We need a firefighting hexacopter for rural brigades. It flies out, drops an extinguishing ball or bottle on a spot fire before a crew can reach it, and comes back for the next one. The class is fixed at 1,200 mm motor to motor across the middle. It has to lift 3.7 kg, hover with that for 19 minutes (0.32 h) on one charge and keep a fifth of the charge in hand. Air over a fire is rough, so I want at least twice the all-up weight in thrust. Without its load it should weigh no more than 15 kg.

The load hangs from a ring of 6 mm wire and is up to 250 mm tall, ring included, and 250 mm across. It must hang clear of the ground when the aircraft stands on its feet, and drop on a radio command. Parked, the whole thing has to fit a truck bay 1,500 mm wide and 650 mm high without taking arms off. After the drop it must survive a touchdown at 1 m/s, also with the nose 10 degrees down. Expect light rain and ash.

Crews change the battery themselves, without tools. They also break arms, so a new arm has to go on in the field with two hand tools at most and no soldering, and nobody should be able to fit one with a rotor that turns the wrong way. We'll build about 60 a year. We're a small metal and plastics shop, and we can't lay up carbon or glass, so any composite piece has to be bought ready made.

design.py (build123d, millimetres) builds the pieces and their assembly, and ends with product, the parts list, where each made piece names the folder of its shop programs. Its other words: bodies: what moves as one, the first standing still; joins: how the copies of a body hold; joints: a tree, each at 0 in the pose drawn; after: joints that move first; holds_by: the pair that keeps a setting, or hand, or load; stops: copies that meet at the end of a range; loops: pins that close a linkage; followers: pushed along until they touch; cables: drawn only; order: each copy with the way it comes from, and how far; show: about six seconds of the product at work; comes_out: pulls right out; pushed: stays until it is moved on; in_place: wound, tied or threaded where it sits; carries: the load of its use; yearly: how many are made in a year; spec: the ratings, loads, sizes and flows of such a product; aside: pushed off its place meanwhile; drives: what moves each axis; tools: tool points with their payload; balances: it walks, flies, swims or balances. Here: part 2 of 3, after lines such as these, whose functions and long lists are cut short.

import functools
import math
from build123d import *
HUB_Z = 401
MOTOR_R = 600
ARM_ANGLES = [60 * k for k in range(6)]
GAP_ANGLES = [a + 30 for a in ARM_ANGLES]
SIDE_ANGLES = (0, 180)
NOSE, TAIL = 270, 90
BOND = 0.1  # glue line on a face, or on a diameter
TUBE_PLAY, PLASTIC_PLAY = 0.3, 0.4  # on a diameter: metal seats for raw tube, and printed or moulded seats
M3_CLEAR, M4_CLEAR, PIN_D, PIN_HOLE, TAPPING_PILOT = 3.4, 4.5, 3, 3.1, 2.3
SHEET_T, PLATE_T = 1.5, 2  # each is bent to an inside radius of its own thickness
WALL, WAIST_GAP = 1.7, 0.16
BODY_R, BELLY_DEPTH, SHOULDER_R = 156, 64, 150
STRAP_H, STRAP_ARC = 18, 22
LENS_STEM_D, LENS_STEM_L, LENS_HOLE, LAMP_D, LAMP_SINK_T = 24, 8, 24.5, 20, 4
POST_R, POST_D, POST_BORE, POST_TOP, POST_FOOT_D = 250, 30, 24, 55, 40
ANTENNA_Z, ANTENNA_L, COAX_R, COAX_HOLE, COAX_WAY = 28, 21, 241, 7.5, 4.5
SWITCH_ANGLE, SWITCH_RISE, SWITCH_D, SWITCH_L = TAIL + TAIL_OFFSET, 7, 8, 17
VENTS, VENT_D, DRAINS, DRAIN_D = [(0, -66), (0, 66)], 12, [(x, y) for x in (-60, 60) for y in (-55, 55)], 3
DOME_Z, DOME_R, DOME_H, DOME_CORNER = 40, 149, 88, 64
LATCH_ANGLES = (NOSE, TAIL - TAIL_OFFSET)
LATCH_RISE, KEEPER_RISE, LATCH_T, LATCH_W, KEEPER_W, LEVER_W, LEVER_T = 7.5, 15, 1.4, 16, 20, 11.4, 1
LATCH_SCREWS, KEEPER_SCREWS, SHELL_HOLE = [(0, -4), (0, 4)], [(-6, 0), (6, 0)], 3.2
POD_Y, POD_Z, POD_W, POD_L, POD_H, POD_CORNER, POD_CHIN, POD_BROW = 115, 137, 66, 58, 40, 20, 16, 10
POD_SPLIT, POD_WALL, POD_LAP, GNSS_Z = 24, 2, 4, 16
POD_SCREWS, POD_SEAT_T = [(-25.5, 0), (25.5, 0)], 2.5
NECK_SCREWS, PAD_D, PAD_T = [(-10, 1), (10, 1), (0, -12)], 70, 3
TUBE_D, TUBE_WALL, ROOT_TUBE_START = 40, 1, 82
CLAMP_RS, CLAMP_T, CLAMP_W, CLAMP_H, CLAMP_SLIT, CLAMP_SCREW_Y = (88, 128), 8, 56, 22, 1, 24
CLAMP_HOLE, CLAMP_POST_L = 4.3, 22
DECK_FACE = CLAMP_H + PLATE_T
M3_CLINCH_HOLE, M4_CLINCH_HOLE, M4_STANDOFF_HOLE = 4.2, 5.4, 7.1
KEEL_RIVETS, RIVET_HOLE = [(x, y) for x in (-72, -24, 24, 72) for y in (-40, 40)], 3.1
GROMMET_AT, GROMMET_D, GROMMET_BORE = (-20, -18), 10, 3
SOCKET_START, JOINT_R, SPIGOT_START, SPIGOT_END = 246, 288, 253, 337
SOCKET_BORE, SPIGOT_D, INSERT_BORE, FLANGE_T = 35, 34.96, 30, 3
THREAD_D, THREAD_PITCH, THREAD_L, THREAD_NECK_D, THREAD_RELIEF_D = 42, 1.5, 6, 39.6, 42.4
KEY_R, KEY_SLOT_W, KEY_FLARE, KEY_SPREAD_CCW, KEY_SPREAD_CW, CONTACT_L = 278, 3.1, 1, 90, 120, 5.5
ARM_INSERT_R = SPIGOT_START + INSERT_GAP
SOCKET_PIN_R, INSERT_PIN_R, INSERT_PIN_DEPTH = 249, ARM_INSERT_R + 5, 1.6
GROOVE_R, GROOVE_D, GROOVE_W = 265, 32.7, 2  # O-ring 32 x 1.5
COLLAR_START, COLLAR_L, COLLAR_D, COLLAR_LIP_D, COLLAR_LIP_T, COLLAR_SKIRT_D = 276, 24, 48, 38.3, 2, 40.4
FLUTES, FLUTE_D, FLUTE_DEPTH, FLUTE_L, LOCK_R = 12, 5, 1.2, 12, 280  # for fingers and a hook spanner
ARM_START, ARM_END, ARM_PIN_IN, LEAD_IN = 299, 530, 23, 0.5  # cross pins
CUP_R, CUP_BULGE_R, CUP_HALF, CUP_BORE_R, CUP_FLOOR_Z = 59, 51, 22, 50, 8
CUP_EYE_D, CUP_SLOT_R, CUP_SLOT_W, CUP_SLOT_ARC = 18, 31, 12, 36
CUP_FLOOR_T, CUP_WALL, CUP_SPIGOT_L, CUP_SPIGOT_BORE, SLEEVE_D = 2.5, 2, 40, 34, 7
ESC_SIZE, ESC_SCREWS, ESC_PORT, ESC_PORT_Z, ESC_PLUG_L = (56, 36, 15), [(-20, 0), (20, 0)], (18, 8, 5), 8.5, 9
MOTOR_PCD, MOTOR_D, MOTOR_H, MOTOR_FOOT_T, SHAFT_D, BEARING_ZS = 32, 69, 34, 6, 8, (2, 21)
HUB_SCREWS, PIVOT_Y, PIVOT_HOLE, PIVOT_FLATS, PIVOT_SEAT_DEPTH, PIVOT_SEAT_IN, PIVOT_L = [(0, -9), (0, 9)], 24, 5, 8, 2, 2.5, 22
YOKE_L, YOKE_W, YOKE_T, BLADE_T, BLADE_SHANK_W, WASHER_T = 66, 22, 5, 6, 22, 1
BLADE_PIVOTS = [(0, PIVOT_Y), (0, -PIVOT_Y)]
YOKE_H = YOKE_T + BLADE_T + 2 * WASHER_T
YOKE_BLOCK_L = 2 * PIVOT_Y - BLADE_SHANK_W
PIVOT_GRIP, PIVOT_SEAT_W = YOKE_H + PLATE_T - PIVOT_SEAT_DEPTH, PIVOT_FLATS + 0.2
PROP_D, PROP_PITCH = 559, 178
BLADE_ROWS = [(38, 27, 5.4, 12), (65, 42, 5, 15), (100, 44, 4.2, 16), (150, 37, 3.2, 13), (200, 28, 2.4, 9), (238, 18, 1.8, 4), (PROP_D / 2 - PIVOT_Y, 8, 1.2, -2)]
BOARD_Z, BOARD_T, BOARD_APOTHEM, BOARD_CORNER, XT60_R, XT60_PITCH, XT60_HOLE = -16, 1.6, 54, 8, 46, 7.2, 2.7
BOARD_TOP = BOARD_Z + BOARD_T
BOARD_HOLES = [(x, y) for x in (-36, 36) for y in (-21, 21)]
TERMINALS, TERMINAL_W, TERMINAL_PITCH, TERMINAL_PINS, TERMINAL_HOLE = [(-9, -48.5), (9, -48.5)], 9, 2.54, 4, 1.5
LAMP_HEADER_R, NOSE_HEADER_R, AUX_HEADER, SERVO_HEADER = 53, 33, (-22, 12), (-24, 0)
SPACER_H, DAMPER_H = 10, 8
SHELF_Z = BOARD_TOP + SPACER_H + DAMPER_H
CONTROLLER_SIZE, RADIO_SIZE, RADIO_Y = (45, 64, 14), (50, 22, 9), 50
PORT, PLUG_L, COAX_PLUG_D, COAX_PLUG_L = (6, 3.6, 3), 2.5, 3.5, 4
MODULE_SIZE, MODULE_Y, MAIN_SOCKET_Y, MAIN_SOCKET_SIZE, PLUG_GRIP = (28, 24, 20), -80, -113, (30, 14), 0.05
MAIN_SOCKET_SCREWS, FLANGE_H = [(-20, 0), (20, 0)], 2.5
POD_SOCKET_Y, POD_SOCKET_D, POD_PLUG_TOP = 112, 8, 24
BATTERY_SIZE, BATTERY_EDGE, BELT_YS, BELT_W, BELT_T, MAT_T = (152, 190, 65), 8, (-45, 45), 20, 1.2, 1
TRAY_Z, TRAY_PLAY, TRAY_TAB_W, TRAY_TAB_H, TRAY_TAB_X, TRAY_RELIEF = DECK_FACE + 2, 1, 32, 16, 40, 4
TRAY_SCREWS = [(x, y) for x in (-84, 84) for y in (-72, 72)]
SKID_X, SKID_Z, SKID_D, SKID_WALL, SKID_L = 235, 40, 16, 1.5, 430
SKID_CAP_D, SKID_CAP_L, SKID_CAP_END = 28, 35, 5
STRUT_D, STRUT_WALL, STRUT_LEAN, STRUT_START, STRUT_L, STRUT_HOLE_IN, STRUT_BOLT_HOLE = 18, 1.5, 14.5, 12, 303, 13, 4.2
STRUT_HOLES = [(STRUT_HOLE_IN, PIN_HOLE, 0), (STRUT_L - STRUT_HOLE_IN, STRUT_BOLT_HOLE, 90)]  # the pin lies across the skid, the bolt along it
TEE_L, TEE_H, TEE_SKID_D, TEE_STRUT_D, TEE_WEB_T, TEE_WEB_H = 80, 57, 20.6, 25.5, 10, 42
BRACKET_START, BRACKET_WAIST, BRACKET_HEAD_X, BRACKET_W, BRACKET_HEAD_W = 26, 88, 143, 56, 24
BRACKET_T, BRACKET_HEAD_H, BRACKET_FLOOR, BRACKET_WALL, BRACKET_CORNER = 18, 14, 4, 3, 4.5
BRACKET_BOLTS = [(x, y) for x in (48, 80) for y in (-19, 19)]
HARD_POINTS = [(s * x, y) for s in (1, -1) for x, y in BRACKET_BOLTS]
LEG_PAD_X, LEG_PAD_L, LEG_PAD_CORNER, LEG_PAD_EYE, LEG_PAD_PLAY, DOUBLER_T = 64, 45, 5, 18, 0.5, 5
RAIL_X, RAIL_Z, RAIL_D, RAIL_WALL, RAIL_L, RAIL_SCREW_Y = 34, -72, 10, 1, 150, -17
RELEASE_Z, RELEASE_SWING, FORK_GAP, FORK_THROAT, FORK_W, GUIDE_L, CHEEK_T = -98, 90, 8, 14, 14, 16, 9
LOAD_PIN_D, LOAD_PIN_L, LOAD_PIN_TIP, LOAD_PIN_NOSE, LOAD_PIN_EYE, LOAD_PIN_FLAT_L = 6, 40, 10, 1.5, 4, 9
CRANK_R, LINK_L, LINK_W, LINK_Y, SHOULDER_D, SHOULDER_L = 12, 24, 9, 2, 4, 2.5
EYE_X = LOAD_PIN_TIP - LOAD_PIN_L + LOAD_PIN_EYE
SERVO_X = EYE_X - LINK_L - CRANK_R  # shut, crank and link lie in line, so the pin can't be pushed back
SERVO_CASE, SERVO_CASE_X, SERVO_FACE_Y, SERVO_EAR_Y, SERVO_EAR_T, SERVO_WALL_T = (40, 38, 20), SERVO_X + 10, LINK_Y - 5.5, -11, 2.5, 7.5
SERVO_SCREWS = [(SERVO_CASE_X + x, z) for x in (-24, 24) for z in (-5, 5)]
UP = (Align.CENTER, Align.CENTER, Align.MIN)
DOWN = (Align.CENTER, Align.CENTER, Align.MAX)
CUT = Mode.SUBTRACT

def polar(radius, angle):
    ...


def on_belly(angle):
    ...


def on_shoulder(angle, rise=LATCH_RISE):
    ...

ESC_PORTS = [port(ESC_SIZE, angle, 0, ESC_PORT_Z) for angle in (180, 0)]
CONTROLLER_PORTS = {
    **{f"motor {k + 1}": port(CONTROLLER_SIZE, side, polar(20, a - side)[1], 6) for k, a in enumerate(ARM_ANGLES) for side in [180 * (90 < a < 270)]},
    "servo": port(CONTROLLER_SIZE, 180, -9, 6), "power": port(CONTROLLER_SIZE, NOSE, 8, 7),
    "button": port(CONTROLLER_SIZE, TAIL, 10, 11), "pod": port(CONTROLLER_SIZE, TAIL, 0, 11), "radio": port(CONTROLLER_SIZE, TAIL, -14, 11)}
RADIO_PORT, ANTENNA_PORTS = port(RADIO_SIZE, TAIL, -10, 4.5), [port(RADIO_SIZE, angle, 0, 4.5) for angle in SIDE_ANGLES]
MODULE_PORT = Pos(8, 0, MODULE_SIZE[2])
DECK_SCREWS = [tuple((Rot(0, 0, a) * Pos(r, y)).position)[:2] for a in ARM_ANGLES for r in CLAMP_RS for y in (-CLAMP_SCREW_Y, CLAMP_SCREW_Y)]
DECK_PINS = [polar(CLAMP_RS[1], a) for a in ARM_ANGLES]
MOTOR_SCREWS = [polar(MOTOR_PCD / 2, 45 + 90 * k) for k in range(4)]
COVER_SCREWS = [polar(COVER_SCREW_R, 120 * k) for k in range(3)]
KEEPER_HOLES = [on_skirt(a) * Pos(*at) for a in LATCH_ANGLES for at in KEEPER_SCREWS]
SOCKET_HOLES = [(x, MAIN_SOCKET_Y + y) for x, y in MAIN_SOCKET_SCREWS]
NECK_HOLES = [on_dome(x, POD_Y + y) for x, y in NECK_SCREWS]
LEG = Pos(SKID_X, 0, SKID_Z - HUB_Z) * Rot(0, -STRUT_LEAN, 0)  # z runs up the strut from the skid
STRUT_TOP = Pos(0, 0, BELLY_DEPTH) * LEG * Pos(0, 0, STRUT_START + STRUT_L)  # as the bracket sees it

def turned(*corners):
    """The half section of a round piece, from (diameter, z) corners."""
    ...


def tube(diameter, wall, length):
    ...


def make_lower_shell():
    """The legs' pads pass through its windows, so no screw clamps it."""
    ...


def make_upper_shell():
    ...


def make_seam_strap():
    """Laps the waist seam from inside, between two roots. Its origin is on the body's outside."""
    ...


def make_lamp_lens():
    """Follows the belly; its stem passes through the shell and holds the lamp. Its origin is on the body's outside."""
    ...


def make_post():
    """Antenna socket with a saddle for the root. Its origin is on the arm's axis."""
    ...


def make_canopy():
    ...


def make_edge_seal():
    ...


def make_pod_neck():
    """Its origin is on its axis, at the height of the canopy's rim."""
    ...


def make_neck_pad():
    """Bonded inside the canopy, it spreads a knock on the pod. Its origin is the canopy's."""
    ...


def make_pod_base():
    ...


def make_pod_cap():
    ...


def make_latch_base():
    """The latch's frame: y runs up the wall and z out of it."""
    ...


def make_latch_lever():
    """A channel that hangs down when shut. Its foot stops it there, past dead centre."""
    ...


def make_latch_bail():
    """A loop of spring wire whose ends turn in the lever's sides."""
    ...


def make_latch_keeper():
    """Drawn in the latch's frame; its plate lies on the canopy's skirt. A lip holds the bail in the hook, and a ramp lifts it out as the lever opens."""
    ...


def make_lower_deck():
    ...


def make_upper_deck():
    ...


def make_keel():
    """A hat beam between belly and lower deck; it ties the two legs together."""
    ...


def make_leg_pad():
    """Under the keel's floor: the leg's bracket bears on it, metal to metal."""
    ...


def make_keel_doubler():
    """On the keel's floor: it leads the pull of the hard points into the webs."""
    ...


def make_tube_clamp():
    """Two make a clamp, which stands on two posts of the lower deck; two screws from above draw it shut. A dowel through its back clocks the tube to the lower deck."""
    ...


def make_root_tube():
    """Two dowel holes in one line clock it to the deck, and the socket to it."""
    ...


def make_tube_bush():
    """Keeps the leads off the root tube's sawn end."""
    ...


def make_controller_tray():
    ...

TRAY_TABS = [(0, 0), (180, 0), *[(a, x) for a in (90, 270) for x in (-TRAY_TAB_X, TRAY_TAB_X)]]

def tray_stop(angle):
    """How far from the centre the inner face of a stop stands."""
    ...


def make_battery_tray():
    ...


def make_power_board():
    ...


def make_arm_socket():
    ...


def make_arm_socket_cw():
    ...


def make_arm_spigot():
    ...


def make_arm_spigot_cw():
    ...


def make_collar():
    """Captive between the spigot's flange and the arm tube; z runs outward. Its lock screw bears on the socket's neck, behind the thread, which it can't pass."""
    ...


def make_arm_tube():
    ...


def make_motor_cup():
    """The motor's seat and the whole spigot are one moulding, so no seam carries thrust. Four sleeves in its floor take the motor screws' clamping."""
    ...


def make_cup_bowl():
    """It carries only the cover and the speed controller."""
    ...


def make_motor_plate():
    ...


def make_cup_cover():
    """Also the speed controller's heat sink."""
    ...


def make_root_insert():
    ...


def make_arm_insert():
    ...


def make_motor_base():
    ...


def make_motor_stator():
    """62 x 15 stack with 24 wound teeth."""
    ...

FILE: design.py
def make_motor_bell():
    """Bell with 28 magnets, shaft and clip."""
    low, high = BEARING_ZS
    with BuildPart() as bell:
        revolve(turned((0, 0.3), (SHAFT_D, 0.3), (SHAFT_D, low - 0.7), (11, low - 0.7), (11, low), (SHAFT_D, low), (SHAFT_D, high + 6), (11, high + 6), (11, high + 6.6), (26, high + 6.6),
                       (26, 29.5), (66.4, 29.5), (66.4, 8), (MOTOR_D, 8), (MOTOR_D, 31), (MOTOR_D - 3, 32.5), (30, 32.5), (30, MOTOR_H), (SHAFT_D - 0.04, MOTOR_H),
                       (SHAFT_D - 0.04, MOTOR_H + 3.5), (SHAFT_D - 1, MOTOR_H + 4), (0, MOTOR_H + 4)))
        with Locations((0, 0, 17.5)), PolarLocations(32.5, 28):
            Box(2.2, 5.6, 15)
        with BuildSketch(Plane.XY.offset(29)):
            for k in range(6):
                SlotArc(CenterArc((0, 0), 24, 60 * k - 10, 20, mode=Mode.PRIVATE), 11)
        extrude(amount=5, mode=CUT)
        with Locations(*[(x, y, MOTOR_H) for x, y in HUB_SCREWS]):
            Hole(1.5, 7)
    return bell.part


def make_bearing_outer_ring():
    return tube(19, 3.7, 6)


def make_bearing_inner_ring():
    return tube(11.5, 1.75, 6)


def make_speed_controller():
    """A socket at each end: supply and signal inboard, the three phases outboard."""
    with BuildPart() as esc:
        Box(*ESC_SIZE, align=UP)
        fillet(esc.edges().filter_by(Axis.X).group_by(Axis.Z)[-1], 3)
        with Locations(*ESC_SCREWS):
            Cylinder(1.5, 6, align=UP, mode=CUT)
        with Locations(*ESC_PORTS):
            add(keyed_nose(ESC_PORT), mode=CUT)
    return esc.part


def propeller_outline():
    with BuildSketch() as outline:
        SlotOverall(YOKE_L, YOKE_W, rotation=90)
        with Locations(*HUB_SCREWS):
            Circle(M3_CLEAR / 2, mode=CUT)
    return outline.sketch


def make_propeller_yoke():
    """The centre block spaces the top plate and stops the folded blades. Each blade's bolt bears in yoke and plate, in double shear, and a slot holds its head."""
    with BuildPart() as yoke:
        extrude(propeller_outline(), YOKE_H)
        with Locations((0, 0, YOKE_T)), GridLocations(0, YOKE_BLOCK_L + YOKE_L, 1, 2):
            Box(YOKE_L, YOKE_L, YOKE_H, align=UP, mode=CUT)
        Hole(SHAFT_D / 2)
        with Locations(*BLADE_PIVOTS):
            Hole(PIVOT_HOLE / 2)
        with BuildSketch():
            for side in (1, -1):
                SlotCenterPoint((0, side * YOKE_L / 2), (0, side * (PIVOT_Y - PIVOT_SEAT_IN)), PIVOT_SEAT_W)
        extrude(amount=PIVOT_SEAT_DEPTH, mode=CUT)
    return yoke.part


def make_propeller_plate():
    with BuildPart() as plate:
        with BuildSketch():
            add(propeller_outline())
            Circle(SHAFT_D / 2, mode=CUT)
            with Locations(*BLADE_PIVOTS):
                Circle(PIVOT_HOLE / 2, mode=CUT)
        extrude(amount=PLATE_T)
    return plate.part


def make_blade_screw():
    """Close-tolerance hexagon bolt: yoke, blade and plate bear on its plain shank."""
    shank = PIVOT_HOLE - 0.03
    with BuildPart() as bolt:
        revolve(turned((0, -PIVOT_L), (3.8, -PIVOT_L), (5, 0.6 - PIVOT_L), (5, -PIVOT_GRIP), (shank, -PIVOT_GRIP), (shank, 0), (0, 0)))
        with BuildSketch():
            RegularPolygon(PIVOT_FLATS / 2, 6, major_radius=False, rotation=30)
        extrude(amount=2.8)
    return bolt.part


@functools.cache
def make_blade_ccw():
    """It points along +x from its pivot, with the leading edge toward +y."""
    eye, half = BLADE_SHANK_W / 2 - 0.5, BLADE_SHANK_W / 2
    aerofoil = [(1, 0.06), (0.7, 0.42), (0.35, 0.58), (0.08, 0.36), (0, 0), (0.08, -0.3), (0.35, -0.38), (0.7, -0.22), (1, -0.06)]
    with BuildPart() as blade:
        for along, chord, thick, lead in [(14, 18, 4.6, 9), *BLADE_ROWS]:
            twist = math.degrees(math.atan(PROP_PITCH / (2 * math.pi * (along + PIVOT_Y)))) * min(1, (along - 14) / 50)
            with BuildSketch(Plane.YZ.offset(along).rotated((twist, 0, 0))):
                with BuildLine():
                    skin = Spline(*[(lead - u * chord, v * thick) for u, v in aerofoil])
                    Line(skin @ 1, skin @ 0)
                make_face()
        loft()
        with BuildSketch():
            Circle(eye)
            Polygon((0, -eye), (8, -half), (19, -half), (24, -6), (24, 6), (19, half), (8, half), (0, eye), align=None)
        extrude(amount=BLADE_T / 2, both=True)
        Hole(PIVOT_HOLE / 2 + 0.02)
    return blade.part


def make_blade_cw():
    return mirror(make_blade_ccw(), Plane.XZ)


# ---------------------------------------------------------------- landing gear and release


def bracket_plan():
    with BuildSketch() as plan:
        end = STRUT_TOP.position.X + 2 * STRUT_D
        side = [(BRACKET_START, BRACKET_W / 2), (BRACKET_WAIST, BRACKET_W / 2), (BRACKET_HEAD_X - 8, BRACKET_HEAD_W / 2), (end, BRACKET_HEAD_W / 2)]
        Polygon(*[(x, -y) for x, y in side], *side[::-1], align=None)
        corners = plan.vertices().group_by(Axis.X)
        fillet(corners[1] + corners[2], 20)
        fillet(plan.vertices().group_by(Axis.X)[0], 1.5)
    return plan.sketch


def bracket_pocket():
    with BuildSketch() as pocket:
        side = [(RAIL_X + RAIL_D / 2 + BRACKET_WALL, BRACKET_W / 2 - BRACKET_WALL), (BRACKET_WAIST - 1, BRACKET_W / 2 - BRACKET_WALL), (BRACKET_HEAD_X - 8, BRACKET_HEAD_W / 2 - BRACKET_WALL)]
        Polygon(*[(x, -y) for x, y in side], *side[::-1], align=None)
        fillet(pocket.vertices(), BRACKET_CORNER)
    return pocket.sketch


def make_leg_bracket():
    """Its origin is the middle of the belly's underside."""
    with BuildPart() as bracket:
        extrude(Plane.XY.offset(-BRACKET_T) * bracket_plan(), BRACKET_T + BRACKET_HEAD_H)
        with Locations((BRACKET_HEAD_X, 0, 0)):
            Box(2 * BRACKET_HEAD_X, 2 * BRACKET_W, BRACKET_HEAD_H, align=(Align.MAX, Align.CENTER, Align.MIN), mode=CUT)
        extrude(Plane.XY.offset(-BRACKET_T) * bracket_pocket(), BRACKET_T - BRACKET_FLOOR, mode=CUT)
        # The head is round about the strut
        with BuildSketch(Plane(STRUT_TOP)):
            Rectangle(BRACKET_W, BRACKET_W, align=(Align.MIN, Align.CENTER))
            Circle(BRACKET_HEAD_W / 2, mode=CUT)
        extrude(amount=BRACKET_W, both=True, mode=CUT)
        with Locations(STRUT_TOP):
            Cylinder((STRUT_D + TUBE_PLAY) / 2, BRACKET_W, align=DOWN, mode=CUT)
        with Locations(STRUT_TOP * Pos(0, 0, -STRUT_HOLE_IN)):
            Cylinder(M4_CLEAR / 2, BRACKET_W, rotation=(90, 0, 0), mode=CUT)
        with Locations(*BRACKET_BOLTS):
            Hole(M4_CLEAR / 2)
        with Locations((RAIL_X, 0, RAIL_Z + BELLY_DEPTH)):
            Cylinder(RAIL_D / 2 + BOND, 2 * BRACKET_W, rotation=(90, 0, 0), mode=CUT)
            with Locations((0, RAIL_SCREW_Y, 0)):
                Cylinder(1.5, BRACKET_T, align=DOWN, mode=CUT)
    return bracket.part


def make_leg_strut():
    with BuildPart() as strut:
        add(tube(STRUT_D, STRUT_WALL, STRUT_L))
        for height, hole, angle in STRUT_HOLES:
            with Locations(Pos(0, 0, height) * Rot(0, 0, angle)):
                Cylinder(hole / 2, 2 * STRUT_D, rotation=(0, 90, 0), mode=CUT)
    return strut.part


def make_skid_tee():
    """Its webs carry the moment of a landing on the front or the rear feet alone."""
    with BuildPart() as tee:
        Cylinder(TEE_SKID_D / 2, TEE_L, rotation=(90, 0, 0))
        revolve(turned((0, 0), (STRUT_D, 0), (TEE_STRUT_D, STRUT_START), (TEE_STRUT_D, TEE_H - 1), (TEE_STRUT_D - 2, TEE_H), (0, TEE_H)))
        with BuildSketch(Plane.YZ) as webs:
            side = [(TEE_L / 2 - 2, 0), (TEE_L / 2 - 2, TEE_SKID_D / 2 + 1), (STRUT_D / 2, TEE_WEB_H)]
            Polygon(*side, *[(-y, z) for y, z in side[::-1]], align=None)
        extrude(webs.sketch, TEE_WEB_T / 2, both=True)
        bore = STRUT_D + PLASTIC_PLAY
        revolve(turned((0, STRUT_START), (bore, STRUT_START), (bore, TEE_H - LEAD_IN), (bore + 2 * LEAD_IN, TEE_H), (0, TEE_H)), mode=CUT)
        Cylinder((SKID_D + PLASTIC_PLAY) / 2, TEE_L, rotation=(90, 0, 0), mode=CUT)
        chamfer([e for e in tee.edges().filter_by(GeomType.CIRCLE) if abs(abs(e.center().Y) - TEE_L / 2) < 0.01], LEAD_IN)
        with Locations((0, 0, 0), (0, 0, STRUT_START + STRUT_HOLE_IN)):
            Cylinder((PIN_D + PLASTIC_PLAY) / 2, TEE_L, rotation=(0, 90, 0), mode=CUT)
    return tee.part


def make_skid():
    with BuildPart() as skid:
        add(tube(SKID_D, SKID_WALL, SKID_L))
        with Locations((0, 0, SKID_L / 2)):
            Cylinder(PIN_HOLE / 2, 2 * SKID_D, rotation=(0, 90, 0), mode=CUT)
    return skid.part


def make_skid_cap():
    """A foam foot; its sole points to +y."""
    with BuildPart() as cap:
        with BuildSketch(Plane.XY.offset(SKID_CAP_END)):
            with Locations((0, (SKID_Z - SKID_CAP_D / 2) / 2)):
                SlotOverall(SKID_Z + SKID_CAP_D / 2, SKID_CAP_D, rotation=90)
        extrude(amount=-SKID_CAP_L)
        fillet(cap.edges().group_by(Axis.Z)[-1], 4)
        Cylinder((SKID_D + BOND) / 2, SKID_CAP_L, align=DOWN, mode=CUT)
    return cap.part


def make_payload_rail():
    return tube(RAIL_D, RAIL_WALL, RAIL_L)


def make_release_cradle():
    """It hangs on both rails, astride the leg brackets. Its origin is on the pin's axis, in the middle of the fork."""
    rail, eye, bar_t = RAIL_Z - RELEASE_Z, RAIL_D / 2 + 2.2, 9
    top, bar_y = rail + eye, BRACKET_W / 2 + 0.3
    with BuildPart() as cradle:
        for y in (-bar_y, bar_y + bar_t):
            with BuildSketch(Plane.XZ.offset(-y)):
                with Locations((0, rail)):
                    SlotCenterToCenter(2 * RAIL_X, 2 * eye)
                    SlotCenterToCenter(RAIL_X, eye - 1, mode=CUT)
                    with GridLocations(2 * RAIL_X, 0, 2, 1):
                        Circle((RAIL_D + PLASTIC_PLAY) / 2, mode=CUT)
            extrude(amount=bar_t)
        with Locations((0, 0, top)):
            Box(22, 2 * bar_y, 6, align=DOWN)
        # Fork: the pin's guide and the far cheek carry the load, and the guide strips its ring off
        guide, cheek = -FORK_GAP / 2 - GUIDE_L, FORK_GAP / 2 + CHEEK_T
        with BuildSketch(Plane.YZ.offset(guide)):
            Circle(FORK_W / 2)
            Rectangle(FORK_W, top, align=(Align.CENTER, Align.MIN))
        extrude(amount=cheek - guide)
        # Wall for the servo
        with BuildSketch(Plane.XZ.offset(-SERVO_EAR_Y)):
            end = SERVO_CASE_X - SERVO_CASE[0] / 2 - 10
            with Locations((end, 0)):
                RectangleRounded(guide + GUIDE_L / 2 - end, 2 * FORK_THROAT, 4, align=(Align.MIN, Align.CENTER))
            with Locations((SERVO_CASE_X, 0)):
                Rectangle(SERVO_CASE[0] + 0.5, SERVO_CASE[2] + 0.5, mode=CUT)
            with Locations(*SERVO_SCREWS):
                Circle(TAPPING_PILOT / 2, mode=CUT)
        extrude(amount=-SERVO_WALL_T)
        with BuildSketch(Plane.XZ):
            SlotOverall(2 * FORK_THROAT, FORK_GAP, rotation=90)
        extrude(amount=FORK_W, both=True, mode=CUT)
        bore = LOAD_PIN_D + PLASTIC_PLAY
        with Locations((guide, 0, 0)):
            Cylinder(bore / 2, cheek - guide, rotation=(0, 90, 0), align=UP, mode=CUT)
        with Locations((FORK_GAP / 2, 0, 0)):
            Cone(bore / 2 + LEAD_IN, bore / 2, LEAD_IN, rotation=(0, 90, 0), align=UP, mode=CUT)
    return cradle.part


def make_release_pin():
    """z runs from its tail to its nose; the link lies on the flat."""
    with BuildPart() as pin:
        revolve(turned((0, 0), (LOAD_PIN_D, 0), (LOAD_PIN_D, LOAD_PIN_L - LOAD_PIN_NOSE), (LOAD_PIN_D - LOAD_PIN_NOSE, LOAD_PIN_L), (0, LOAD_PIN_L)))
        with Locations((0, LINK_Y, 0)):
            Box(LOAD_PIN_D, LOAD_PIN_D, LOAD_PIN_FLAT_L, align=(Align.CENTER, Align.MIN, Align.MIN), mode=CUT)
        with Locations((0, 0, LOAD_PIN_EYE)):
            Cylinder(1.5, 2 * LOAD_PIN_D, rotation=(90, 0, 0), mode=CUT)
    return pin.part


def make_release_link():
    with BuildPart() as link:
        with BuildSketch():
            SlotCenterToCenter(LINK_L, LINK_W)
            with GridLocations(LINK_L, 0, 2, 1):
                Circle((SHOULDER_D + BOND) / 2, mode=CUT)
        extrude(amount=PLATE_T)
    return link.part


def make_link_screw():
    """Shoulder screw; z = 0 is the shoulder's foot."""
    with BuildPart() as screw:
        revolve(turned((0, -3.8), (3, -3.8), (3, 0), (SHOULDER_D, 0), (SHOULDER_D, SHOULDER_L), (7, SHOULDER_L), (7, SHOULDER_L + 2.5), (0, SHOULDER_L + 2.5)))
        with BuildSketch(Plane.XY.offset(SHOULDER_L + 2.5)):
            RegularPolygon(1, 6, major_radius=False)
        extrude(amount=-1.8, mode=CUT)
    return screw.part


def make_servo_case():
    """Its shaft lies along y."""
    with BuildPart() as case:
        with Locations((SERVO_CASE_X, SERVO_FACE_Y, 0)):
            Box(*SERVO_CASE, align=(Align.CENTER, Align.MAX, Align.CENTER))
        fillet(case.edges().filter_by(Axis.Y), 1.5)
        with BuildSketch(Plane.XZ.offset(-SERVO_EAR_Y)):
            with Locations((SERVO_CASE_X, 0)):
                RectangleRounded(55, 18, 2)
            with Locations(*SERVO_SCREWS):
                Circle(M3_CLEAR / 2, mode=CUT)
        extrude(amount=SERVO_EAR_T)
        with BuildSketch(Plane.XZ.offset(-SERVO_FACE_Y)):
            with Locations((SERVO_X, 0)):
                Circle(3.02)
        extrude(amount=10, mode=CUT)
    return case.part


def make_servo_horn():
    with BuildPart() as horn:
        with BuildSketch():
            Circle(6)
            with Locations((CRANK_R / 2, 0)):
                SlotCenterToCenter(CRANK_R, 8)
        extrude(amount=-3.8)
        Cylinder(3, 15, align=DOWN)
        with Locations((CRANK_R, 0)):
            Hole(1.5)
    return horn.part


# ---------------------------------------------------------------- bought electrics


def keyed_nose(size, grow=0):
    """What a plug puts into its socket, below z = 0. One corner is cut off, so it goes in one way only."""
    width, height, depth = size
    with BuildPart() as nose:
        with BuildSketch() as section:
            Rectangle(width + grow, height + grow)
            chamfer(section.vertices().group_by(Axis.Y)[-1].sort_by(Axis.X)[-1], height / 4)
        extrude(amount=-depth)
    return nose.part


def keyed_plug(size, length):
    with BuildPart() as plug:
        add(keyed_nose(size, PLUG_GRIP))
        Box(size[0] + 0.6, size[1] + 0.6, length, align=UP)
    return plug.part


def make_signal_plug():
    return keyed_plug(PORT, PLUG_L)


def make_supply_plug():
    return keyed_plug(ESC_PORT, ESC_PLUG_L)


def make_phase_plug():
    """Narrow enough to pass a slot of the cup's floor."""
    return keyed_plug(ESC_PORT, ESC_PLUG_L)


def make_antenna_plug():
    with BuildPart() as plug:
        Cylinder(COAX_PLUG_D / 2, COAX_PLUG_L, align=UP)
        Cylinder(1.205, 3, align=DOWN)
    return plug.part


def case(size, corner, ports=()):
    with BuildPart() as part:
        with BuildSketch():
            RectangleRounded(*size[:2], corner)
        extrude(amount=size[2])
        chamfer(part.edges().group_by(Axis.Z)[-1], 0.8)
        for place in ports:
            add(place * keyed_nose(PORT), mode=CUT)
    return part.part


def make_flight_controller():
    return case(CONTROLLER_SIZE, 4, CONTROLLER_PORTS.values())


def make_radio():
    with BuildPart() as radio:
        add(case(RADIO_SIZE, 2, [RADIO_PORT]))
        with Locations(*ANTENNA_PORTS):
            Cylinder(1.2, 3, align=DOWN, mode=CUT)
    return radio.part


def make_power_module():
    return case(MODULE_SIZE, 2, [MODULE_PORT])


def make_satellite_receiver():
    return case((40, 40, 14), 10)


def make_antenna():
    with BuildPart() as antenna:
        Cylinder((POST_BORE - PLASTIC_PLAY) / 2, ANTENNA_L, align=UP)
        fillet(antenna.edges().group_by(Axis.Z)[-1], 3)
    return antenna.part


def make_battery():
    with BuildPart() as battery:
        Box(*BATTERY_SIZE, align=UP)
        fillet(battery.edges(), BATTERY_EDGE)
    return battery.part


def make_battery_mat():
    """Keeps the soft packs off the tray's edges."""
    with BuildPart() as mat:
        with BuildSketch():
            RectangleRounded(BATTERY_SIZE[0] - BATTERY_EDGE, BATTERY_SIZE[1] - BATTERY_EDGE, BATTERY_EDGE)
        extrude(amount=MAT_T)
    return mat.part


def make_stop_pad():
    """Lines a stop of the tray, above its bend."""
    with BuildPart() as pad:
        Box(TRAY_PLAY, TRAY_TAB_W, TRAY_TAB_H - 2 * PLATE_T, align=(Align.MAX, Align.CENTER, Align.MIN))
    return pad.part


def make_battery_strap():
    """Round battery and tray; z = 0 is the tray's underside."""
    width, height = BATTERY_SIZE[0], BATTERY_SIZE[2] + MAT_T + PLATE_T
    with BuildPart() as strap:
        for grow, mode in ((BELT_T, Mode.ADD), (0, CUT)):
            with BuildSketch(Plane.XZ) as loop:
                with Locations((0, height / 2)):
                    Rectangle(width + 2 * grow, height + 2 * grow)
                fillet(loop.vertices().group_by(Axis.Y)[-1], BATTERY_EDGE + grow)
            extrude(amount=BELT_W / 2, both=True, mode=mode)
    return strap.part


def make_main_socket():
    """Panel socket of the main plug; z = 0 is the deck's top."""
    width, depth = MAIN_SOCKET_SIZE
    with BuildPart() as socket:
        with BuildSketch():
            RectangleRounded(width, depth, 1)
        extrude(amount=10, both=True)
        with BuildSketch():
            RectangleRounded(width + 19, depth + 4, 4)
            with Locations(*MAIN_SOCKET_SCREWS):
                Circle(M3_CLEAR / 2, mode=CUT)
        extrude(amount=FLANGE_H)
        with Locations((0, 0, 3)):
            Box(width - 2.4, depth - 2.4, 8, align=UP, mode=CUT)
    return socket.part


def make_battery_plug():
    width, depth = MAIN_SOCKET_SIZE
    with BuildPart() as plug:
        with Locations((0, 0, 3)):
            Box(width - 2.4 + PLUG_GRIP, depth - 2.4 + PLUG_GRIP, 7, align=UP)
        with Locations((0, 0, 10)):
            add(case((width, depth, 14), 1))
    return plug.part


def make_pod_socket():
    """M8 panel socket; z = 0 is the deck's top."""
    with BuildPart() as socket:
        revolve(turned((0, -10), (POD_SOCKET_D, -10), (POD_SOCKET_D, 0), (12, 0), (12, 2), (POD_SOCKET_D, 2), (POD_SOCKET_D, 8), (5.6, 8), (5.6, 3), (0, 3)))
    return socket.part


def make_pod_plug():
    with BuildPart() as plug:
        revolve(turned((0, 3), (5.6 + PLUG_GRIP, 3), (5.6 + PLUG_GRIP, 8), (10, 8), (10, 17), (6, POD_PLUG_TOP), (0, POD_PLUG_TOP)))
    return plug.part


def make_board_socket():
    """XT60PW-F; its origin is between its pins, on the board, and its nose points to +x."""
    with BuildPart() as socket:
        with Locations((-1.8, 0, 0)):
            Box(9.5, 15.5, 8.4, align=(Align.MIN, Align.CENTER, Align.MIN))
        with Locations((7.7, 0, 4.2)):
            Box(7.7, 13.6, 6.4, align=(Align.MIN, Align.CENTER, Align.CENTER))
        with GridLocations(0, XT60_PITCH, 1, 2):
            Cylinder(XT60_HOLE / 2 - 0.1, 3, align=DOWN)
    return socket.part


def make_board_plug():
    with BuildPart() as plug:
        with Locations((7.7, 0, 4.2)):
            Box(18, 15.5, 8.2, align=(Align.MIN, Align.CENTER, Align.CENTER))
            chamfer(plug.edges().filter_by(Axis.X).group_by(Axis.Y)[0], 1)
            Box(7.7, 13.6 - PLUG_GRIP, 6.4 - PLUG_GRIP, align=(Align.MIN, Align.CENTER, Align.CENTER), mode=CUT)
    return plug.part


def make_power_terminal():
    """M5 board terminal with its screw and the lead's ring lug."""
    with BuildPart() as terminal:
        Box(TERMINAL_W, TERMINAL_W, 6, align=UP)
        with Locations((0, TERMINAL_W / 2, 6)):
            Box(TERMINAL_W, 15.5, 2, align=(Align.CENTER, Align.MAX, Align.MIN))
        with Locations((0, 0, 8)):
            Cylinder(4.25, 3, align=UP)
        with GridLocations(TERMINAL_PITCH, TERMINAL_PITCH, TERMINAL_PINS, TERMINAL_PINS):
            Box(1, 1, 2.5, align=DOWN)
    return terminal.part


def make_terminal_boot():
    """Covers terminal, screw and lug; the lead leaves toward -y."""
    with BuildPart() as boot:
        with Locations((0, TERMINAL_W / 2 + 1, 0)):
            Box(TERMINAL_W + 2, 18.5, 12, align=(Align.CENTER, Align.MAX, Align.MIN))
        fillet(boot.edges().group_by(Axis.Z)[-1], 1)
        with Locations((0, TERMINAL_W / 2, 0)):
            Box(TERMINAL_W - 0.2, 16.5, 11, align=(Align.CENTER, Align.MAX, Align.MIN), mode=CUT)
        with BuildSketch(Plane.XZ):
            SlotOverall(20, 6, rotation=90)
        extrude(amount=2 * TERMINAL_W, mode=CUT)
    return boot.part


def make_lamp():
    """z = 0 is the face of its heat sink, which seats on the lens's stem."""
    sink = LENS_STEM_D - 1
    with BuildPart() as lamp:
        revolve(turned((0, -LAMP_SINK_T), (sink, -LAMP_SINK_T), (sink, 0), (LAMP_D, 0), (LAMP_D, 3), (8, 3), (7, 4.8), (4, 6), (0, 6.3)))
    return lamp.part


def make_vent():
    """Its membrane passes air and keeps water out, so the barometer reads the pressure outside."""
    rim = VENT_D + 4
    with BuildPart() as vent:
        revolve(turned((0, -2), (rim - 2, -2), (rim, 0), (VENT_D, 0), (VENT_D, WALL), (rim - 1, WALL), (VENT_D - 1, WALL + 2), (VENT_D - 3, WALL + 2), (VENT_D - 3, -1), (0, -1)))
        with PolarLocations(3, 4):
            Hole(1)
    return vent.part


def make_stop_button():
    with BuildPart() as button:
        revolve(turned((0, -12), (SWITCH_D, -12), (SWITCH_D, 0), (10, 0), (10, 1), (8.5, 1.8), (5.5, 1.8), (5.5, 3.5), (0, 3.5)))
        Box(5, 0.6, SWITCH_L, align=DOWN)
    return button.part


def make_button_nut():
    with BuildPart() as nut:
        with BuildSketch():
            RegularPolygon(5, 6, major_radius=False)
            Circle(SWITCH_D / 2, mode=CUT)
        extrude(amount=2)
    return nut.part


def make_grommet():
    grip, rim = PLATE_T + SHEET_T, GROMMET_D + 4
    with BuildPart() as grommet:
        revolve(turned((GROMMET_BORE, -1.5), (rim, -1.5), (rim, 0), (GROMMET_D, 0), (GROMMET_D, grip), (rim, grip), (rim, grip + 1.5), (GROMMET_BORE, grip + 1.5)))
    return grommet.part


# ---------------------------------------------------------------- standard parts


def button_screw(d, length):
    head_d, head_h, key = {3: (5.7, 1.65, 2), 4: (7.6, 2.2, 2.5), 5: (9.5, 2.75, 3)}[d]
    with BuildPart() as screw:
        with BuildSketch(Plane.XZ):
            with BuildLine():
                shank = Polyline((0.2 * head_d, head_h), (0, head_h), (0, -length), (0.38 * d, -length), (d / 2, 0.12 * d - length), (d / 2, 0), (head_d / 2, 0), (head_d / 2, 0.15 * head_h))
                RadiusArc(shank @ 0, shank @ 1, 0.55 * head_d)
            make_face()
        revolve()
        with BuildSketch(Plane.XY.offset(head_h)):
            RegularPolygon(key / 2 - 0.05, 6, major_radius=False)
        extrude(amount=-0.6 * head_h, mode=CUT)
    return screw.part


def tapping_screw(length):
    with BuildPart() as screw:
        revolve(turned((0, -length), (0.6, -length), (2.9, 2.3 - length), (2.9, 0), (5.5, 0), (5.5, 1.4), (3.6, 2.4), (0, 2.4)))
        with Locations((0, 0, 2.4)), PolarLocations(0, 2, angular_range=180):
            Box(3, 0.7, 1.3, align=DOWN, mode=CUT)
    return screw.part


def rivet(grip):
    with BuildPart() as part:
        revolve(turned((0, 1.8), (2.4, 1.5), (4.3, 0.8), (5.2, 0), (3, 0), (3, -grip), (5.2, -grip), (4.3, -grip - 0.8), (2.4, -grip - 1.5), (0, -grip - 1.8)))
    return part.part


def dowel(length):
    with BuildPart() as pin:
        Cylinder(PIN_D / 2, length, align=UP)
        chamfer(pin.edges().filter_by(GeomType.CIRCLE), 0.3)
    return pin.part


def clinch_nut(d, shank, body, height):
    with BuildPart() as nut:
        revolve(turned((d, -0.9), (shank, -0.9), (shank, 0), (body, 0), (body, height), (d, height)))
    return nut.part


def o_ring(bore, cord):
    with BuildPart() as ring:
        Torus((bore + cord) / 2, cord / 2)
    return ring.part


def lock_nut(d):
    flats, height = {3: (5.5, 4), 4: (7, 5), 5: (8, 6.2)}[d]
    with BuildPart() as nut:
        with BuildSketch():
            RegularPolygon(flats / 2, 6, major_radius=False)
        extrude(amount=0.8 * d)
        Cone(0.48 * flats, 0.4 * flats, height, align=UP)
        Hole(d / 2)
    return nut.part


def set_screw(length):
    with BuildPart() as screw:
        revolve(turned((0, -length), (2.3, -length), (3, 0.35 - length), (3, 0), (0, 0)))
        with BuildSketch():
            RegularPolygon(0.75, 6, major_radius=False)
        extrude(amount=-1.2, mode=CUT)
    return screw.part


def make_board_spacer():
    with BuildPart() as spacer:
        with BuildSketch():
            RegularPolygon(2.75, 6, major_radius=False)
        extrude(amount=SPACER_H)
        Cylinder(1.5, 6, align=DOWN)
        with Locations((0, 0, SPACER_H)):
            Hole(1.5, 7)
    return spacer.part


def make_damper():
    """Silicone gel (shear modulus 0.035 MPa): the tray's 0.1 kg swings at 15 Hz sideways and 27 Hz upright, well under the rotors' 61 and 122 Hz."""
    with BuildPart() as damper:
        revolve(turned((0, -5), (3, -5), (3, 0), (8, 0), (8, DAMPER_H), (3, DAMPER_H), (3, DAMPER_H - 4.5), (0, DAMPER_H - 4.5)))
    return damper.part


# ---------------------------------------------------------------- where things stand

HUB = Pos(0, 0, HUB_Z)
OUTWARD, FLIP, ALONG_Y = Rot(0, 90, 0), Rot(180, 0, 0), Rot(-90, 0, 0)
ARMS = [HUB * Rot(0, 0, a) for a in ARM_ANGLES]
SIDES = [HUB * Rot(0, 0, a) for a in SIDE_ANGLES]
CUPS = [arm * Pos(MOTOR_R, 0, 0) for arm in ARMS]
MOTORS = [cup * Pos(0, 0, CUP_FLOOR_Z) for cup in CUPS]
COVERS = [cup * Pos(0, 0, -CUP_HALF) for cup in CUPS]
MOTOR_PLATES = [cup * Pos(0, 0, CUP_FLOOR_Z - CUP_FLOOR_T - PLATE_T) for cup in CUPS]
ESCS = [cover * Pos(0, 0, SHEET_T) for cover in COVERS]
KEYS = [arm * Pos(KEY_R, 0, 0) * Rot(side * (KEY_SPREAD_CW if k % 2 else KEY_SPREAD_CCW) / 2, 0, 0) for k, arm in enumerate(ARMS) for side in (1, -1)]
COLLAR_LOCKS = [arm * Pos(LOCK_R, 0, -THREAD_NECK_D / 2 - 4) * FLIP for arm in ARMS]
YOKES = [motor * Pos(0, 0, MOTOR_H) for motor in MOTORS]
PIVOTS = [[yoke * Pos(*at) for at in BLADE_PIVOTS] for yoke in YOKES]
BLADE_FOLDED = Pos(0, 0, YOKE_T + WASHER_T + BLADE_T / 2) * Rot(0, 0, 180)
LAMPS = [HUB * on_belly(a) * Pos(0, 0, -LENS_STEM_L) for a in GAP_ANGLES]
LATCHES = [HUB * on_shoulder(a) for a in LATCH_ANGLES]
SWITCH = HUB * on_shoulder(SWITCH_ANGLE, SWITCH_RISE)
CANOPY = HUB * Pos(0, 0, DOME_Z)
POD = HUB * Pos(0, POD_Y, POD_Z)
KEEL = HUB * Pos(0, 0, PLATE_T - BELLY_DEPTH)
BOARD = HUB * Pos(0, 0, BOARD_TOP)
SHELF = HUB * Pos(0, 0, SHELF_Z + SHEET_T)
RADIO = SHELF * Pos(0, RADIO_Y, 0)
MODULE = HUB * Pos(0, MODULE_Y, -CLAMP_H)
SIGNAL_PLUGS = {**{name: SHELF * place for name, place in CONTROLLER_PORTS.items()}, "at radio": RADIO * RADIO_PORT, "at module": MODULE * MODULE_PORT}
TRAY = HUB * Pos(0, 0, TRAY_Z)
MAIN_SOCKET = HUB * Pos(0, MAIN_SOCKET_Y, DECK_FACE)
POD_SOCKET = HUB * Pos(0, POD_SOCKET_Y, DECK_FACE)
BRACKETS = [side * Pos(0, 0, -BELLY_DEPTH) for side in SIDES]
STRUT_BOLTS = [bracket * STRUT_TOP * Pos(0, 0, -STRUT_HOLE_IN) * ALONG_Y for bracket in BRACKETS]
LEGS = [side * LEG for side in SIDES]
RELEASE = HUB * Pos(0, 0, RELEASE_Z)

HORN, CRANK_PIN, EYE = (RELEASE * Pos(x, LINK_Y, 0) * ALONG_Y for x in (SERVO_X, SERVO_X + CRANK_R, EYE_X))
FEET = [side * Pos(SKID_X, 0, SKID_Z - HUB_Z) * Rot(0, 0, a) * Pos(0, SKID_L / 2, 0) * ALONG_Y for side in SIDES for a in (0, 180)]


def on_arms(radius):
    return [arm * Pos(radius, 0, 0) * OUTWARD for arm in ARMS]


def pattern(places, points=((0, 0),), z=0, turn=Location()):
    """Each of the points at height z, in each of the places."""
    return [place * Pos(x, y, z) * turn for place in places for x, y in points]


def copies(piece, places):
    return [place * piece for place in places]


if __name__ == "__main__":
    pivots = [pivot for pair in PIVOTS for pivot in pair]
    clamps = [arm * Pos(r, 0, 0) * turn for arm in ARMS for turn in (FLIP, Location()) for r in CLAMP_RS]
    arm_pins = pattern(ARMS, [(ARM_START + ARM_PIN_IN, -TUBE_D / 2), (ARM_END - ARM_PIN_IN, -TUBE_D / 2)], turn=ALONG_Y)
    bearings = [motor * Pos(0, 0, z) for motor in MOTORS for z in BEARING_ZS]
    latch_holes = [latch * Pos(*at) for latch in LATCHES for at in LATCH_SCREWS] + [CANOPY * hole for hole in KEEPER_HOLES]
    assembly = Compound(children=[
        HUB * Pos(0, 0, -DECK_FACE) * make_lower_deck(),  # Lower deck-1
        HUB * Pos(0, 0, CLAMP_H) * make_upper_deck(),  # Upper deck-1
        KEEL * make_keel(),  # Keel-1
        *copies(rivet(PLATE_T + SHEET_T), pattern([HUB], KEEL_RIVETS, -CLAMP_H)),  # Keel rivet
        *copies(make_leg_pad(), BRACKETS),  # Leg pad
        *copies(make_keel_doubler(), pattern(BRACKETS, z=PLATE_T + SHEET_T)),  # Keel doubler
        *copies(clinch_nut(4, M4_CLINCH_HOLE, 7.9, 2), pattern([KEEL], HARD_POINTS, SHEET_T + DOUBLER_T)),  # Hard point
        *copies(make_tube_clamp(), clamps),  # Tube clamp
        *copies(button_screw(3, 30), pattern([HUB], DECK_SCREWS, DECK_FACE)),  # Clamp screw
        *copies(tube(M3_CLINCH_HOLE, 0.6, CLAMP_POST_L), pattern([HUB], DECK_SCREWS, -DECK_FACE)),  # Clamp post
        *copies(dowel(6), pattern([HUB], DECK_PINS, -DECK_FACE)),  # Deck pin
        *copies(make_root_tube(), on_arms(ROOT_TUBE_START)),  # Root tube
        *copies(make_tube_bush(), on_arms(ROOT_TUBE_START)),  # Tube bush
        *copies(make_arm_socket(), on_arms(SOCKET_START)[0::2]),  # Arm socket
        *copies(make_arm_socket_cw(), on_arms(SOCKET_START)[1::2]),  # Arm socket CW
        *copies(dowel(6), pattern(ARMS, [(SOCKET_PIN_R, 0)], -TUBE_D / 2)),  # Socket pin
        *copies(make_root_insert(), on_arms(SOCKET_START)),  # Root insert
        HUB * make_lower_shell(),  # Lower shell-1
        HUB * make_upper_shell(),  # Upper shell-1
        *copies(make_seam_strap(), [HUB * Rot(0, 0, a - STRAP_ARC / 2) * Pos(BODY_R, 0, 0) for a in GAP_ANGLES]),  # Seam strap
        *copies(make_lamp_lens(), [HUB * Rot(0, 0, a) * Pos(BODY_R, 0, 0) for a in GAP_ANGLES]),  # Lamp lens
        *copies(make_lamp(), LAMPS),  # Lamp
        *copies(make_post(), pattern(SIDES, [(POST_R, 0)])),  # Post
        *copies(make_antenna(), pattern(SIDES, [(POST_R, 0)], ANTENNA_Z)),  # Antenna
        SWITCH * make_stop_button(),  # Stop button-1
        SWITCH * Pos(0, 0, -WALL - BOND) * FLIP * make_button_nut(),  # Button nut-1
        HUB * Pos(*GROMMET_AT, -BELLY_DEPTH) * make_grommet(),  # Grommet-1
        *copies(make_vent(), pattern([HUB], VENTS, -BELLY_DEPTH)),  # Vent
        *copies(make_latch_base(), LATCHES),  # Latch base
        *copies(make_latch_lever(), LATCHES),  # Latch lever
        *copies(make_latch_bail(), LATCHES),  # Latch bail
        *copies(make_latch_keeper(), LATCHES),  # Latch keeper
        *copies(button_screw(3, 8), pattern(latch_holes, z=LATCH_T)),  # Latch screw
        *copies(lock_nut(3), pattern(latch_holes, z=-WALL - 2 * BOND, turn=FLIP)),  # Latch nut
        CANOPY * make_canopy(),  # Canopy-1
        CANOPY * make_edge_seal(),  # Edge seal-1
        CANOPY * Pos(0, POD_Y, 0) * make_pod_neck(),  # Pod neck-1
        CANOPY * make_neck_pad(),  # Neck pad-1
        *copies(tapping_screw(13), [CANOPY * hole * Pos(0, 0, -WALL - PAD_T) * FLIP for hole in NECK_HOLES]),  # Neck screw
        POD * make_pod_base(),  # Pod base-1
        POD * make_pod_cap(),  # Pod cap-1
        *copies(tapping_screw(9.5), pattern([POD], POD_SCREWS, POD_SPLIT - POD_SEAT_T, FLIP)),  # Pod screw
        POD * Pos(0, 0, GNSS_Z) * make_satellite_receiver(),  # Satellite receiver-1
        *copies(make_arm_spigot(), on_arms(SPIGOT_START)[0::2]),  # Arm spigot
        *copies(make_arm_spigot_cw(), on_arms(SPIGOT_START)[1::2]),  # Arm spigot CW
        *copies(make_arm_insert(), on_arms(ARM_INSERT_R)),  # Arm insert
        *copies(o_ring(32, 1.5), on_arms(GROOVE_R)),  # Spigot seal
        *copies(dowel(4), pattern(ARMS, [(INSERT_PIN_R, 0)], INSERT_PIN_DEPTH - INSERT_BORE / 2, FLIP)),  # Insert pin
        *copies(dowel(5), pattern(KEYS, z=INSERT_BORE / 2)),  # Key pin
        *copies(make_collar(), on_arms(COLLAR_START)),  # Collar
        *copies(set_screw(4), COLLAR_LOCKS),  # Collar screw
        *copies(make_arm_tube(), on_arms(ARM_START)),  # Arm tube
        *copies(dowel(TUBE_D), arm_pins),  # Arm pin
        *copies(make_motor_cup(), CUPS),  # Motor cup
        *copies(make_cup_bowl(), CUPS),  # Cup bowl
        *copies(tube(SLEEVE_D, 1.35, CUP_FLOOR_T), pattern(MOTORS, MOTOR_SCREWS, -CUP_FLOOR_T)),  # Motor sleeve
        *copies(make_motor_plate(), MOTOR_PLATES),  # Motor plate
        *copies(make_cup_cover(), COVERS),  # Cup cover
        *copies(tapping_screw(9.5), pattern(COVERS, COVER_SCREWS, turn=FLIP)),  # Cover screw
        *copies(make_speed_controller(), ESCS),  # Speed controller
        *copies(make_supply_plug(), [esc * ESC_PORTS[0] for esc in ESCS]),  # Supply plug
        *copies(make_phase_plug(), [esc * ESC_PORTS[1] for esc in ESCS]),  # Phase plug
        *copies(button_screw(3, 6), pattern(COVERS, ESC_SCREWS, turn=FLIP)),  # Controller screw
        *copies(make_motor_base(), MOTORS),  # Motor base
        *copies(make_motor_stator(), MOTORS),  # Motor stator
        *copies(make_bearing_outer_ring(), bearings),  # Bearing outer ring
        *copies(make_bearing_inner_ring(), bearings),  # Bearing inner ring
        *copies(make_motor_bell(), MOTORS),  # Motor bell
        *copies(button_screw(4, 10), pattern(MOTOR_PLATES, MOTOR_SCREWS, turn=FLIP)),  # Motor screw
        *copies(make_propeller_yoke(), YOKES),  # Propeller yoke
        *copies(make_propeller_plate(), pattern(YOKES, z=YOKE_H)),  # Propeller plate
        *copies(button_screw(3, 20), pattern(YOKES, HUB_SCREWS, YOKE_H + PLATE_T)),  # Hub screw
        *copies(make_blade_screw(), pattern(pivots, z=PIVOT_SEAT_DEPTH, turn=FLIP)),  # Blade screw
        *copies(tube(10, 2.35, WASHER_T), pattern(pivots, z=YOKE_H + PLATE_T)),  # Nut washer
        *copies(lock_nut(5), pattern(pivots, z=YOKE_H + PLATE_T + WASHER_T)),  # Blade nut
        *copies(tube(10, 2.35, WASHER_T), pattern(pivots, z=YOKE_T) + pattern(pivots, z=YOKE_H - WASHER_T)),  # Blade washer
        *copies(make_blade_ccw(), [pivot * BLADE_FOLDED for pair in PIVOTS[0::2] for pivot in pair]),  # Blade CCW
        *copies(make_blade_cw(), [pivot * BLADE_FOLDED for pair in PIVOTS[1::2] for pivot in pair]),  # Blade CW
        *copies(tube(M3_CLINCH_HOLE, 0.6, BOARD_Z + DECK_FACE), pattern([HUB], BOARD_HOLES, -DECK_FACE)),  # Board standoff
        HUB * Pos(0, 0, BOARD_Z) * make_power_board(),  # Power board-1
        *copies(make_board_socket(), pattern(ARMS, [(XT60_R, 0)], BOARD_TOP)),  # Board socket
        *copies(make_board_plug(), pattern(ARMS, [(XT60_R, 0)], BOARD_TOP)),  # Board plug
        *copies(make_power_terminal(), pattern([BOARD], TERMINALS)),  # Power terminal
        *copies(make_terminal_boot(), pattern([BOARD], TERMINALS)),  # Terminal boot
        *copies(make_board_spacer(), pattern([BOARD], BOARD_HOLES)),  # Board spacer
        *copies(make_damper(), pattern([BOARD], BOARD_HOLES, SPACER_H)),  # Damper
        HUB * Pos(0, 0, SHELF_Z) * make_controller_tray(),  # Controller tray-1
        *copies(button_screw(3, 5), pattern([SHELF], BOARD_HOLES)),  # Damper screw
        SHELF * make_flight_controller(),  # Flight controller-1
        RADIO * make_radio(),  # Radio-1
        MODULE * make_power_module(),  # Power module-1
        *copies(make_signal_plug(), SIGNAL_PLUGS.values()),  # Signal plug
        *copies(make_antenna_plug(), [RADIO * place for place in ANTENNA_PORTS]),  # Antenna plug
        MAIN_SOCKET * make_main_socket(),  # Main socket-1
        MAIN_SOCKET * make_battery_plug(),  # Battery plug-1
        *copies(clinch_nut(3, M3_CLINCH_HOLE, 6.3, 1.5), pattern([HUB], SOCKET_HOLES, CLAMP_H, FLIP)),  # Socket clinch nut
        *copies(button_screw(3, 6), pattern([MAIN_SOCKET], MAIN_SOCKET_SCREWS, FLANGE_H)),  # Socket screw
        POD_SOCKET * make_pod_socket(),  # Pod socket-1
        POD_SOCKET * Pos(0, 0, -PLATE_T) * FLIP * make_button_nut(),  # Pod socket nut-1
        POD_SOCKET * make_pod_plug(),  # Pod plug-1
        *copies(tube(M4_STANDOFF_HOLE, 1.55, TRAY_Z - CLAMP_H), pattern([HUB], TRAY_SCREWS, CLAMP_H)),  # Tray standoff
        TRAY * make_battery_tray(),  # Battery tray-1
        *copies(button_screw(4, 6), pattern([TRAY], TRAY_SCREWS, PLATE_T)),  # Tray screw
        TRAY * Pos(0, 0, PLATE_T) * make_battery_mat(),  # Battery mat-1
        *copies(make_stop_pad(), [TRAY * Rot(0, 0, a) * Pos(tray_stop(a), across, 2 * PLATE_T) for a, across in TRAY_TABS]),  # Stop pad
        TRAY * Pos(0, 0, PLATE_T + MAT_T) * make_battery(),  # Battery-1
        *copies(make_battery_strap(), pattern([TRAY], [(0, y) for y in BELT_YS])),  # Battery strap
        *copies(make_leg_bracket(), BRACKETS),  # Leg bracket
        *copies(button_screw(4, 16), pattern(BRACKETS, BRACKET_BOLTS, -BRACKET_FLOOR, FLIP)),  # Bracket screw
        *copies(make_leg_strut(), pattern(LEGS, z=STRUT_START)),  # Leg strut
        *copies(button_screw(4, 30), pattern(STRUT_BOLTS, z=BRACKET_HEAD_W / 2)),  # Strut bolt
        *copies(lock_nut(4), pattern(STRUT_BOLTS, z=-BRACKET_HEAD_W / 2, turn=FLIP)),  # Strut nut
        *copies(make_skid_tee(), LEGS),  # Skid tee
        *copies(dowel(24), pattern(LEGS, [(-12, 0)], STRUT_START + STRUT_HOLE_IN, OUTWARD)),  # Strut pin
        *copies(make_skid(), pattern(LEGS, [(0, -SKID_L / 2)], turn=ALONG_Y)),  # Skid
        *copies(dowel(20), pattern(LEGS, [(-10, 0)], turn=OUTWARD)),  # Skid pin
        *copies(make_skid_cap(), FEET),  # Skid cap
        *copies(make_payload_rail(), pattern(SIDES, [(RAIL_X, -RAIL_L / 2)], RAIL_Z, ALONG_Y)),  # Payload rail
        *copies(set_screw(3), pattern(SIDES, [(RAIL_X, RAIL_SCREW_Y)], RAIL_Z - RAIL_D / 2 - 3, FLIP)),  # Rail screw
        RELEASE * make_release_cradle(),  # Release cradle-1
        RELEASE * make_servo_case(),  # Servo case-1
        HORN * make_servo_horn(),  # Servo horn-1
        *copies(tapping_screw(9.5), [RELEASE * Pos(x, SERVO_EAR_Y - SERVO_EAR_T, z) * ALONG_Y * FLIP for x, z in SERVO_SCREWS]),  # Servo screw
        RELEASE * Pos(LOAD_PIN_TIP - LOAD_PIN_L, 0, 0) * OUTWARD * make_release_pin(),  # Release pin-1
        CRANK_PIN * Pos(LINK_L / 2, 0, (SHOULDER_L - PLATE_T) / 2) * make_release_link(),  # Release link-1
        *copies(make_link_screw(), [CRANK_PIN, EYE]),  # Link screw
    ])


# ---------------------------------------------------------------- product

RED, WHITE, BLACK_ANODISED, BLACK = "#c4161c paint", "white paint", "black anodised", "black plastic"
AL, AL_SHEET = "aluminium 6061-T6", "aluminium 5052-H32"
MOTOR = "brushless outrunner motor 6215, 150 rpm/V, 44.4 V, 24 A, 24 slots and 28 poles, on two 698ZZ bearings"
SERVO = "servo 5 V 2.5 A, 2 N m, metal gears, with arm horn"
LATCH = "over-centre toggle latch with spring-wire bail, stainless"
LATCH_NAMES = ("nose", "tail")
ROTORS, PAIR = range(len(ARM_ANGLES)), range(2)


def made(name, material, finish, **more):
    return {name: {"folder": name.lower().replace(" ", "_"), "material": material, "finish": finish, **more}}


def bought(name, what, material, finish, grams, **more):
    return {name: {"bought": what, "material": material, "finish": finish, "grams": grams, **more}}


def thread(male, d, pitch, start, end, at=(0, 0)):
    return {"male": male, "d": d, "pitch": pitch, "from": [*at, start], "to": [*at, end]}


def of(piece, k=0, each=1):
    """The names of the k-th set of copies of a piece."""
    return [f"{piece}-{k * each + n + 1}" for n in range(each)]


def one(piece, k=0):
    return f"{piece}-{k + 1}"


def spot(place, point=(0, 0, 0)):
    return [round(v, 3) for v in (place * Pos(*point)).position]


def way(place, direction=(0, 0, 1)):
    return [round(v, 5) for v in (place * Pos(*Vector(direction).normalized())).position - place.position]


def put(names, place, direction, travel):
    return {"put": names, "from": way(place, direction), "travel": travel}


def blade(k, n):
    return one("Blade CW" if k % 2 else "Blade CCW", k // 2 * 2 + n)


def handed(piece, k):
    """Arm k's copy of a piece that is keyed for its rotor's hand."""
    return one(f"{piece} CW" if k % 2 else piece, k // 2)


def lead(d, colour, place, *points):
    """A cable through (point, heading) pairs on the frame; a third item names another body."""
    return {"d": d, "finish": f"{colour} rubber", "through": [[body[0] if body else "frame", spot(place, at), way(place, heading)] for at, heading, *body in points]}


EAST, WEST, NORTH, SOUTH, ABOVE, BELOW = (1, 0, 0), (-1, 0, 0), (0, 1, 0), (0, -1, 0), (0, 0, 1), (0, 0, -1)
POLES = (("red", 1), ("black", -1))


def leaving(plug, length=PLUG_L):
    """Where a lead leaves its plug, as seen from the hub."""
    place = HUB.inverse() * plug
    return spot(place, (0, 0, length)), way(place, ABOVE)


def entering(plug, length=PLUG_L):
    at, heading = leaving(plug, length)
    return at, [-v for v in heading]


def arm_cables(k):
    arm, angle, plug_z, esc_z = ARMS[k], ARM_ANGLES[k], BOARD_TOP + 4.2, ESC_PORT_Z + SHEET_T - CUP_HALF
    esc_in, esc_out = (MOTOR_R + side * (ESC_SIZE[0] / 2 + ESC_PLUG_L) for side in (-1, 1))
    # The leads lie slack in the arm and over the speed controller, so that the cover drops far enough to unplug them
    for colour, side in (*POLES, ("white", 0)):
        d, y = (3.5 if side else 2), 5.5 * side
        slack = [((SPIGOT_END + 5 + 35 * n, y, -11 * (-1) ** n), EAST) for n in range(5)]
        yield lead(d, colour, arm, ((ARM_INSERT_R + 10, y, -6 if side else 7), EAST), ((ARM_START, y, -6), EAST), *slack, ((ARM_END, y, -7), EAST), ((esc_in, y, esc_z), EAST))
        if side:
            yield lead(d, colour, arm, ((XT60_R + 25.7, side * XT60_PITCH / 2, plug_z), EAST), ((BODY_R, y, -6), EAST), ((SOCKET_START, y, -6), EAST))
    # Signal pair from the flight controller's side
    outward = (*polar(1, angle), 0)
    yield lead(2, "white", HUB, leaving(SIGNAL_PLUGS[f"motor {k + 1}"]), ((*polar(ROOT_TUBE_START, angle), 7), outward), ((*polar(200, angle), 3), outward), ((*polar(SOCKET_START, angle), 7), outward))
    for colour, y in (("red", -4), ("yellow", 0), ("black", 4)):
        slot = MOTOR_R - CUP_SLOT_R + 1
        yield lead(2.2, colour, arm, ((esc_out, y, esc_z), EAST), ((esc_out + 6.6, y, esc_z + 6.6), ABOVE), ((esc_out, y, 1), WEST), ((slot + 7, y, -2), WEST),
                   ((slot, y, 5), ABOVE), ((slot, y, CUP_FLOOR_Z + 8), ABOVE))


def lamp_cable(angle):
    start = on_belly(0) * Pos(0, 0, -LENS_STEM_L - LAMP_SINK_T)
    header, over = (NOSE_HEADER_R, 1.5) if angle == NOSE else (LAMP_HEADER_R, -5)
    aside = 11 * (angle == NOSE)
    return lead(2, "grey", HUB * Rot(0, 0, angle), (tuple(start.position), way(start, BELOW)), ((MODULE_SIZE[1] / 2 - MODULE_Y + 4, aside, over), WEST),
                ((header + 9, 0, over), WEST), ((header, 0, BOARD_TOP), BELOW))
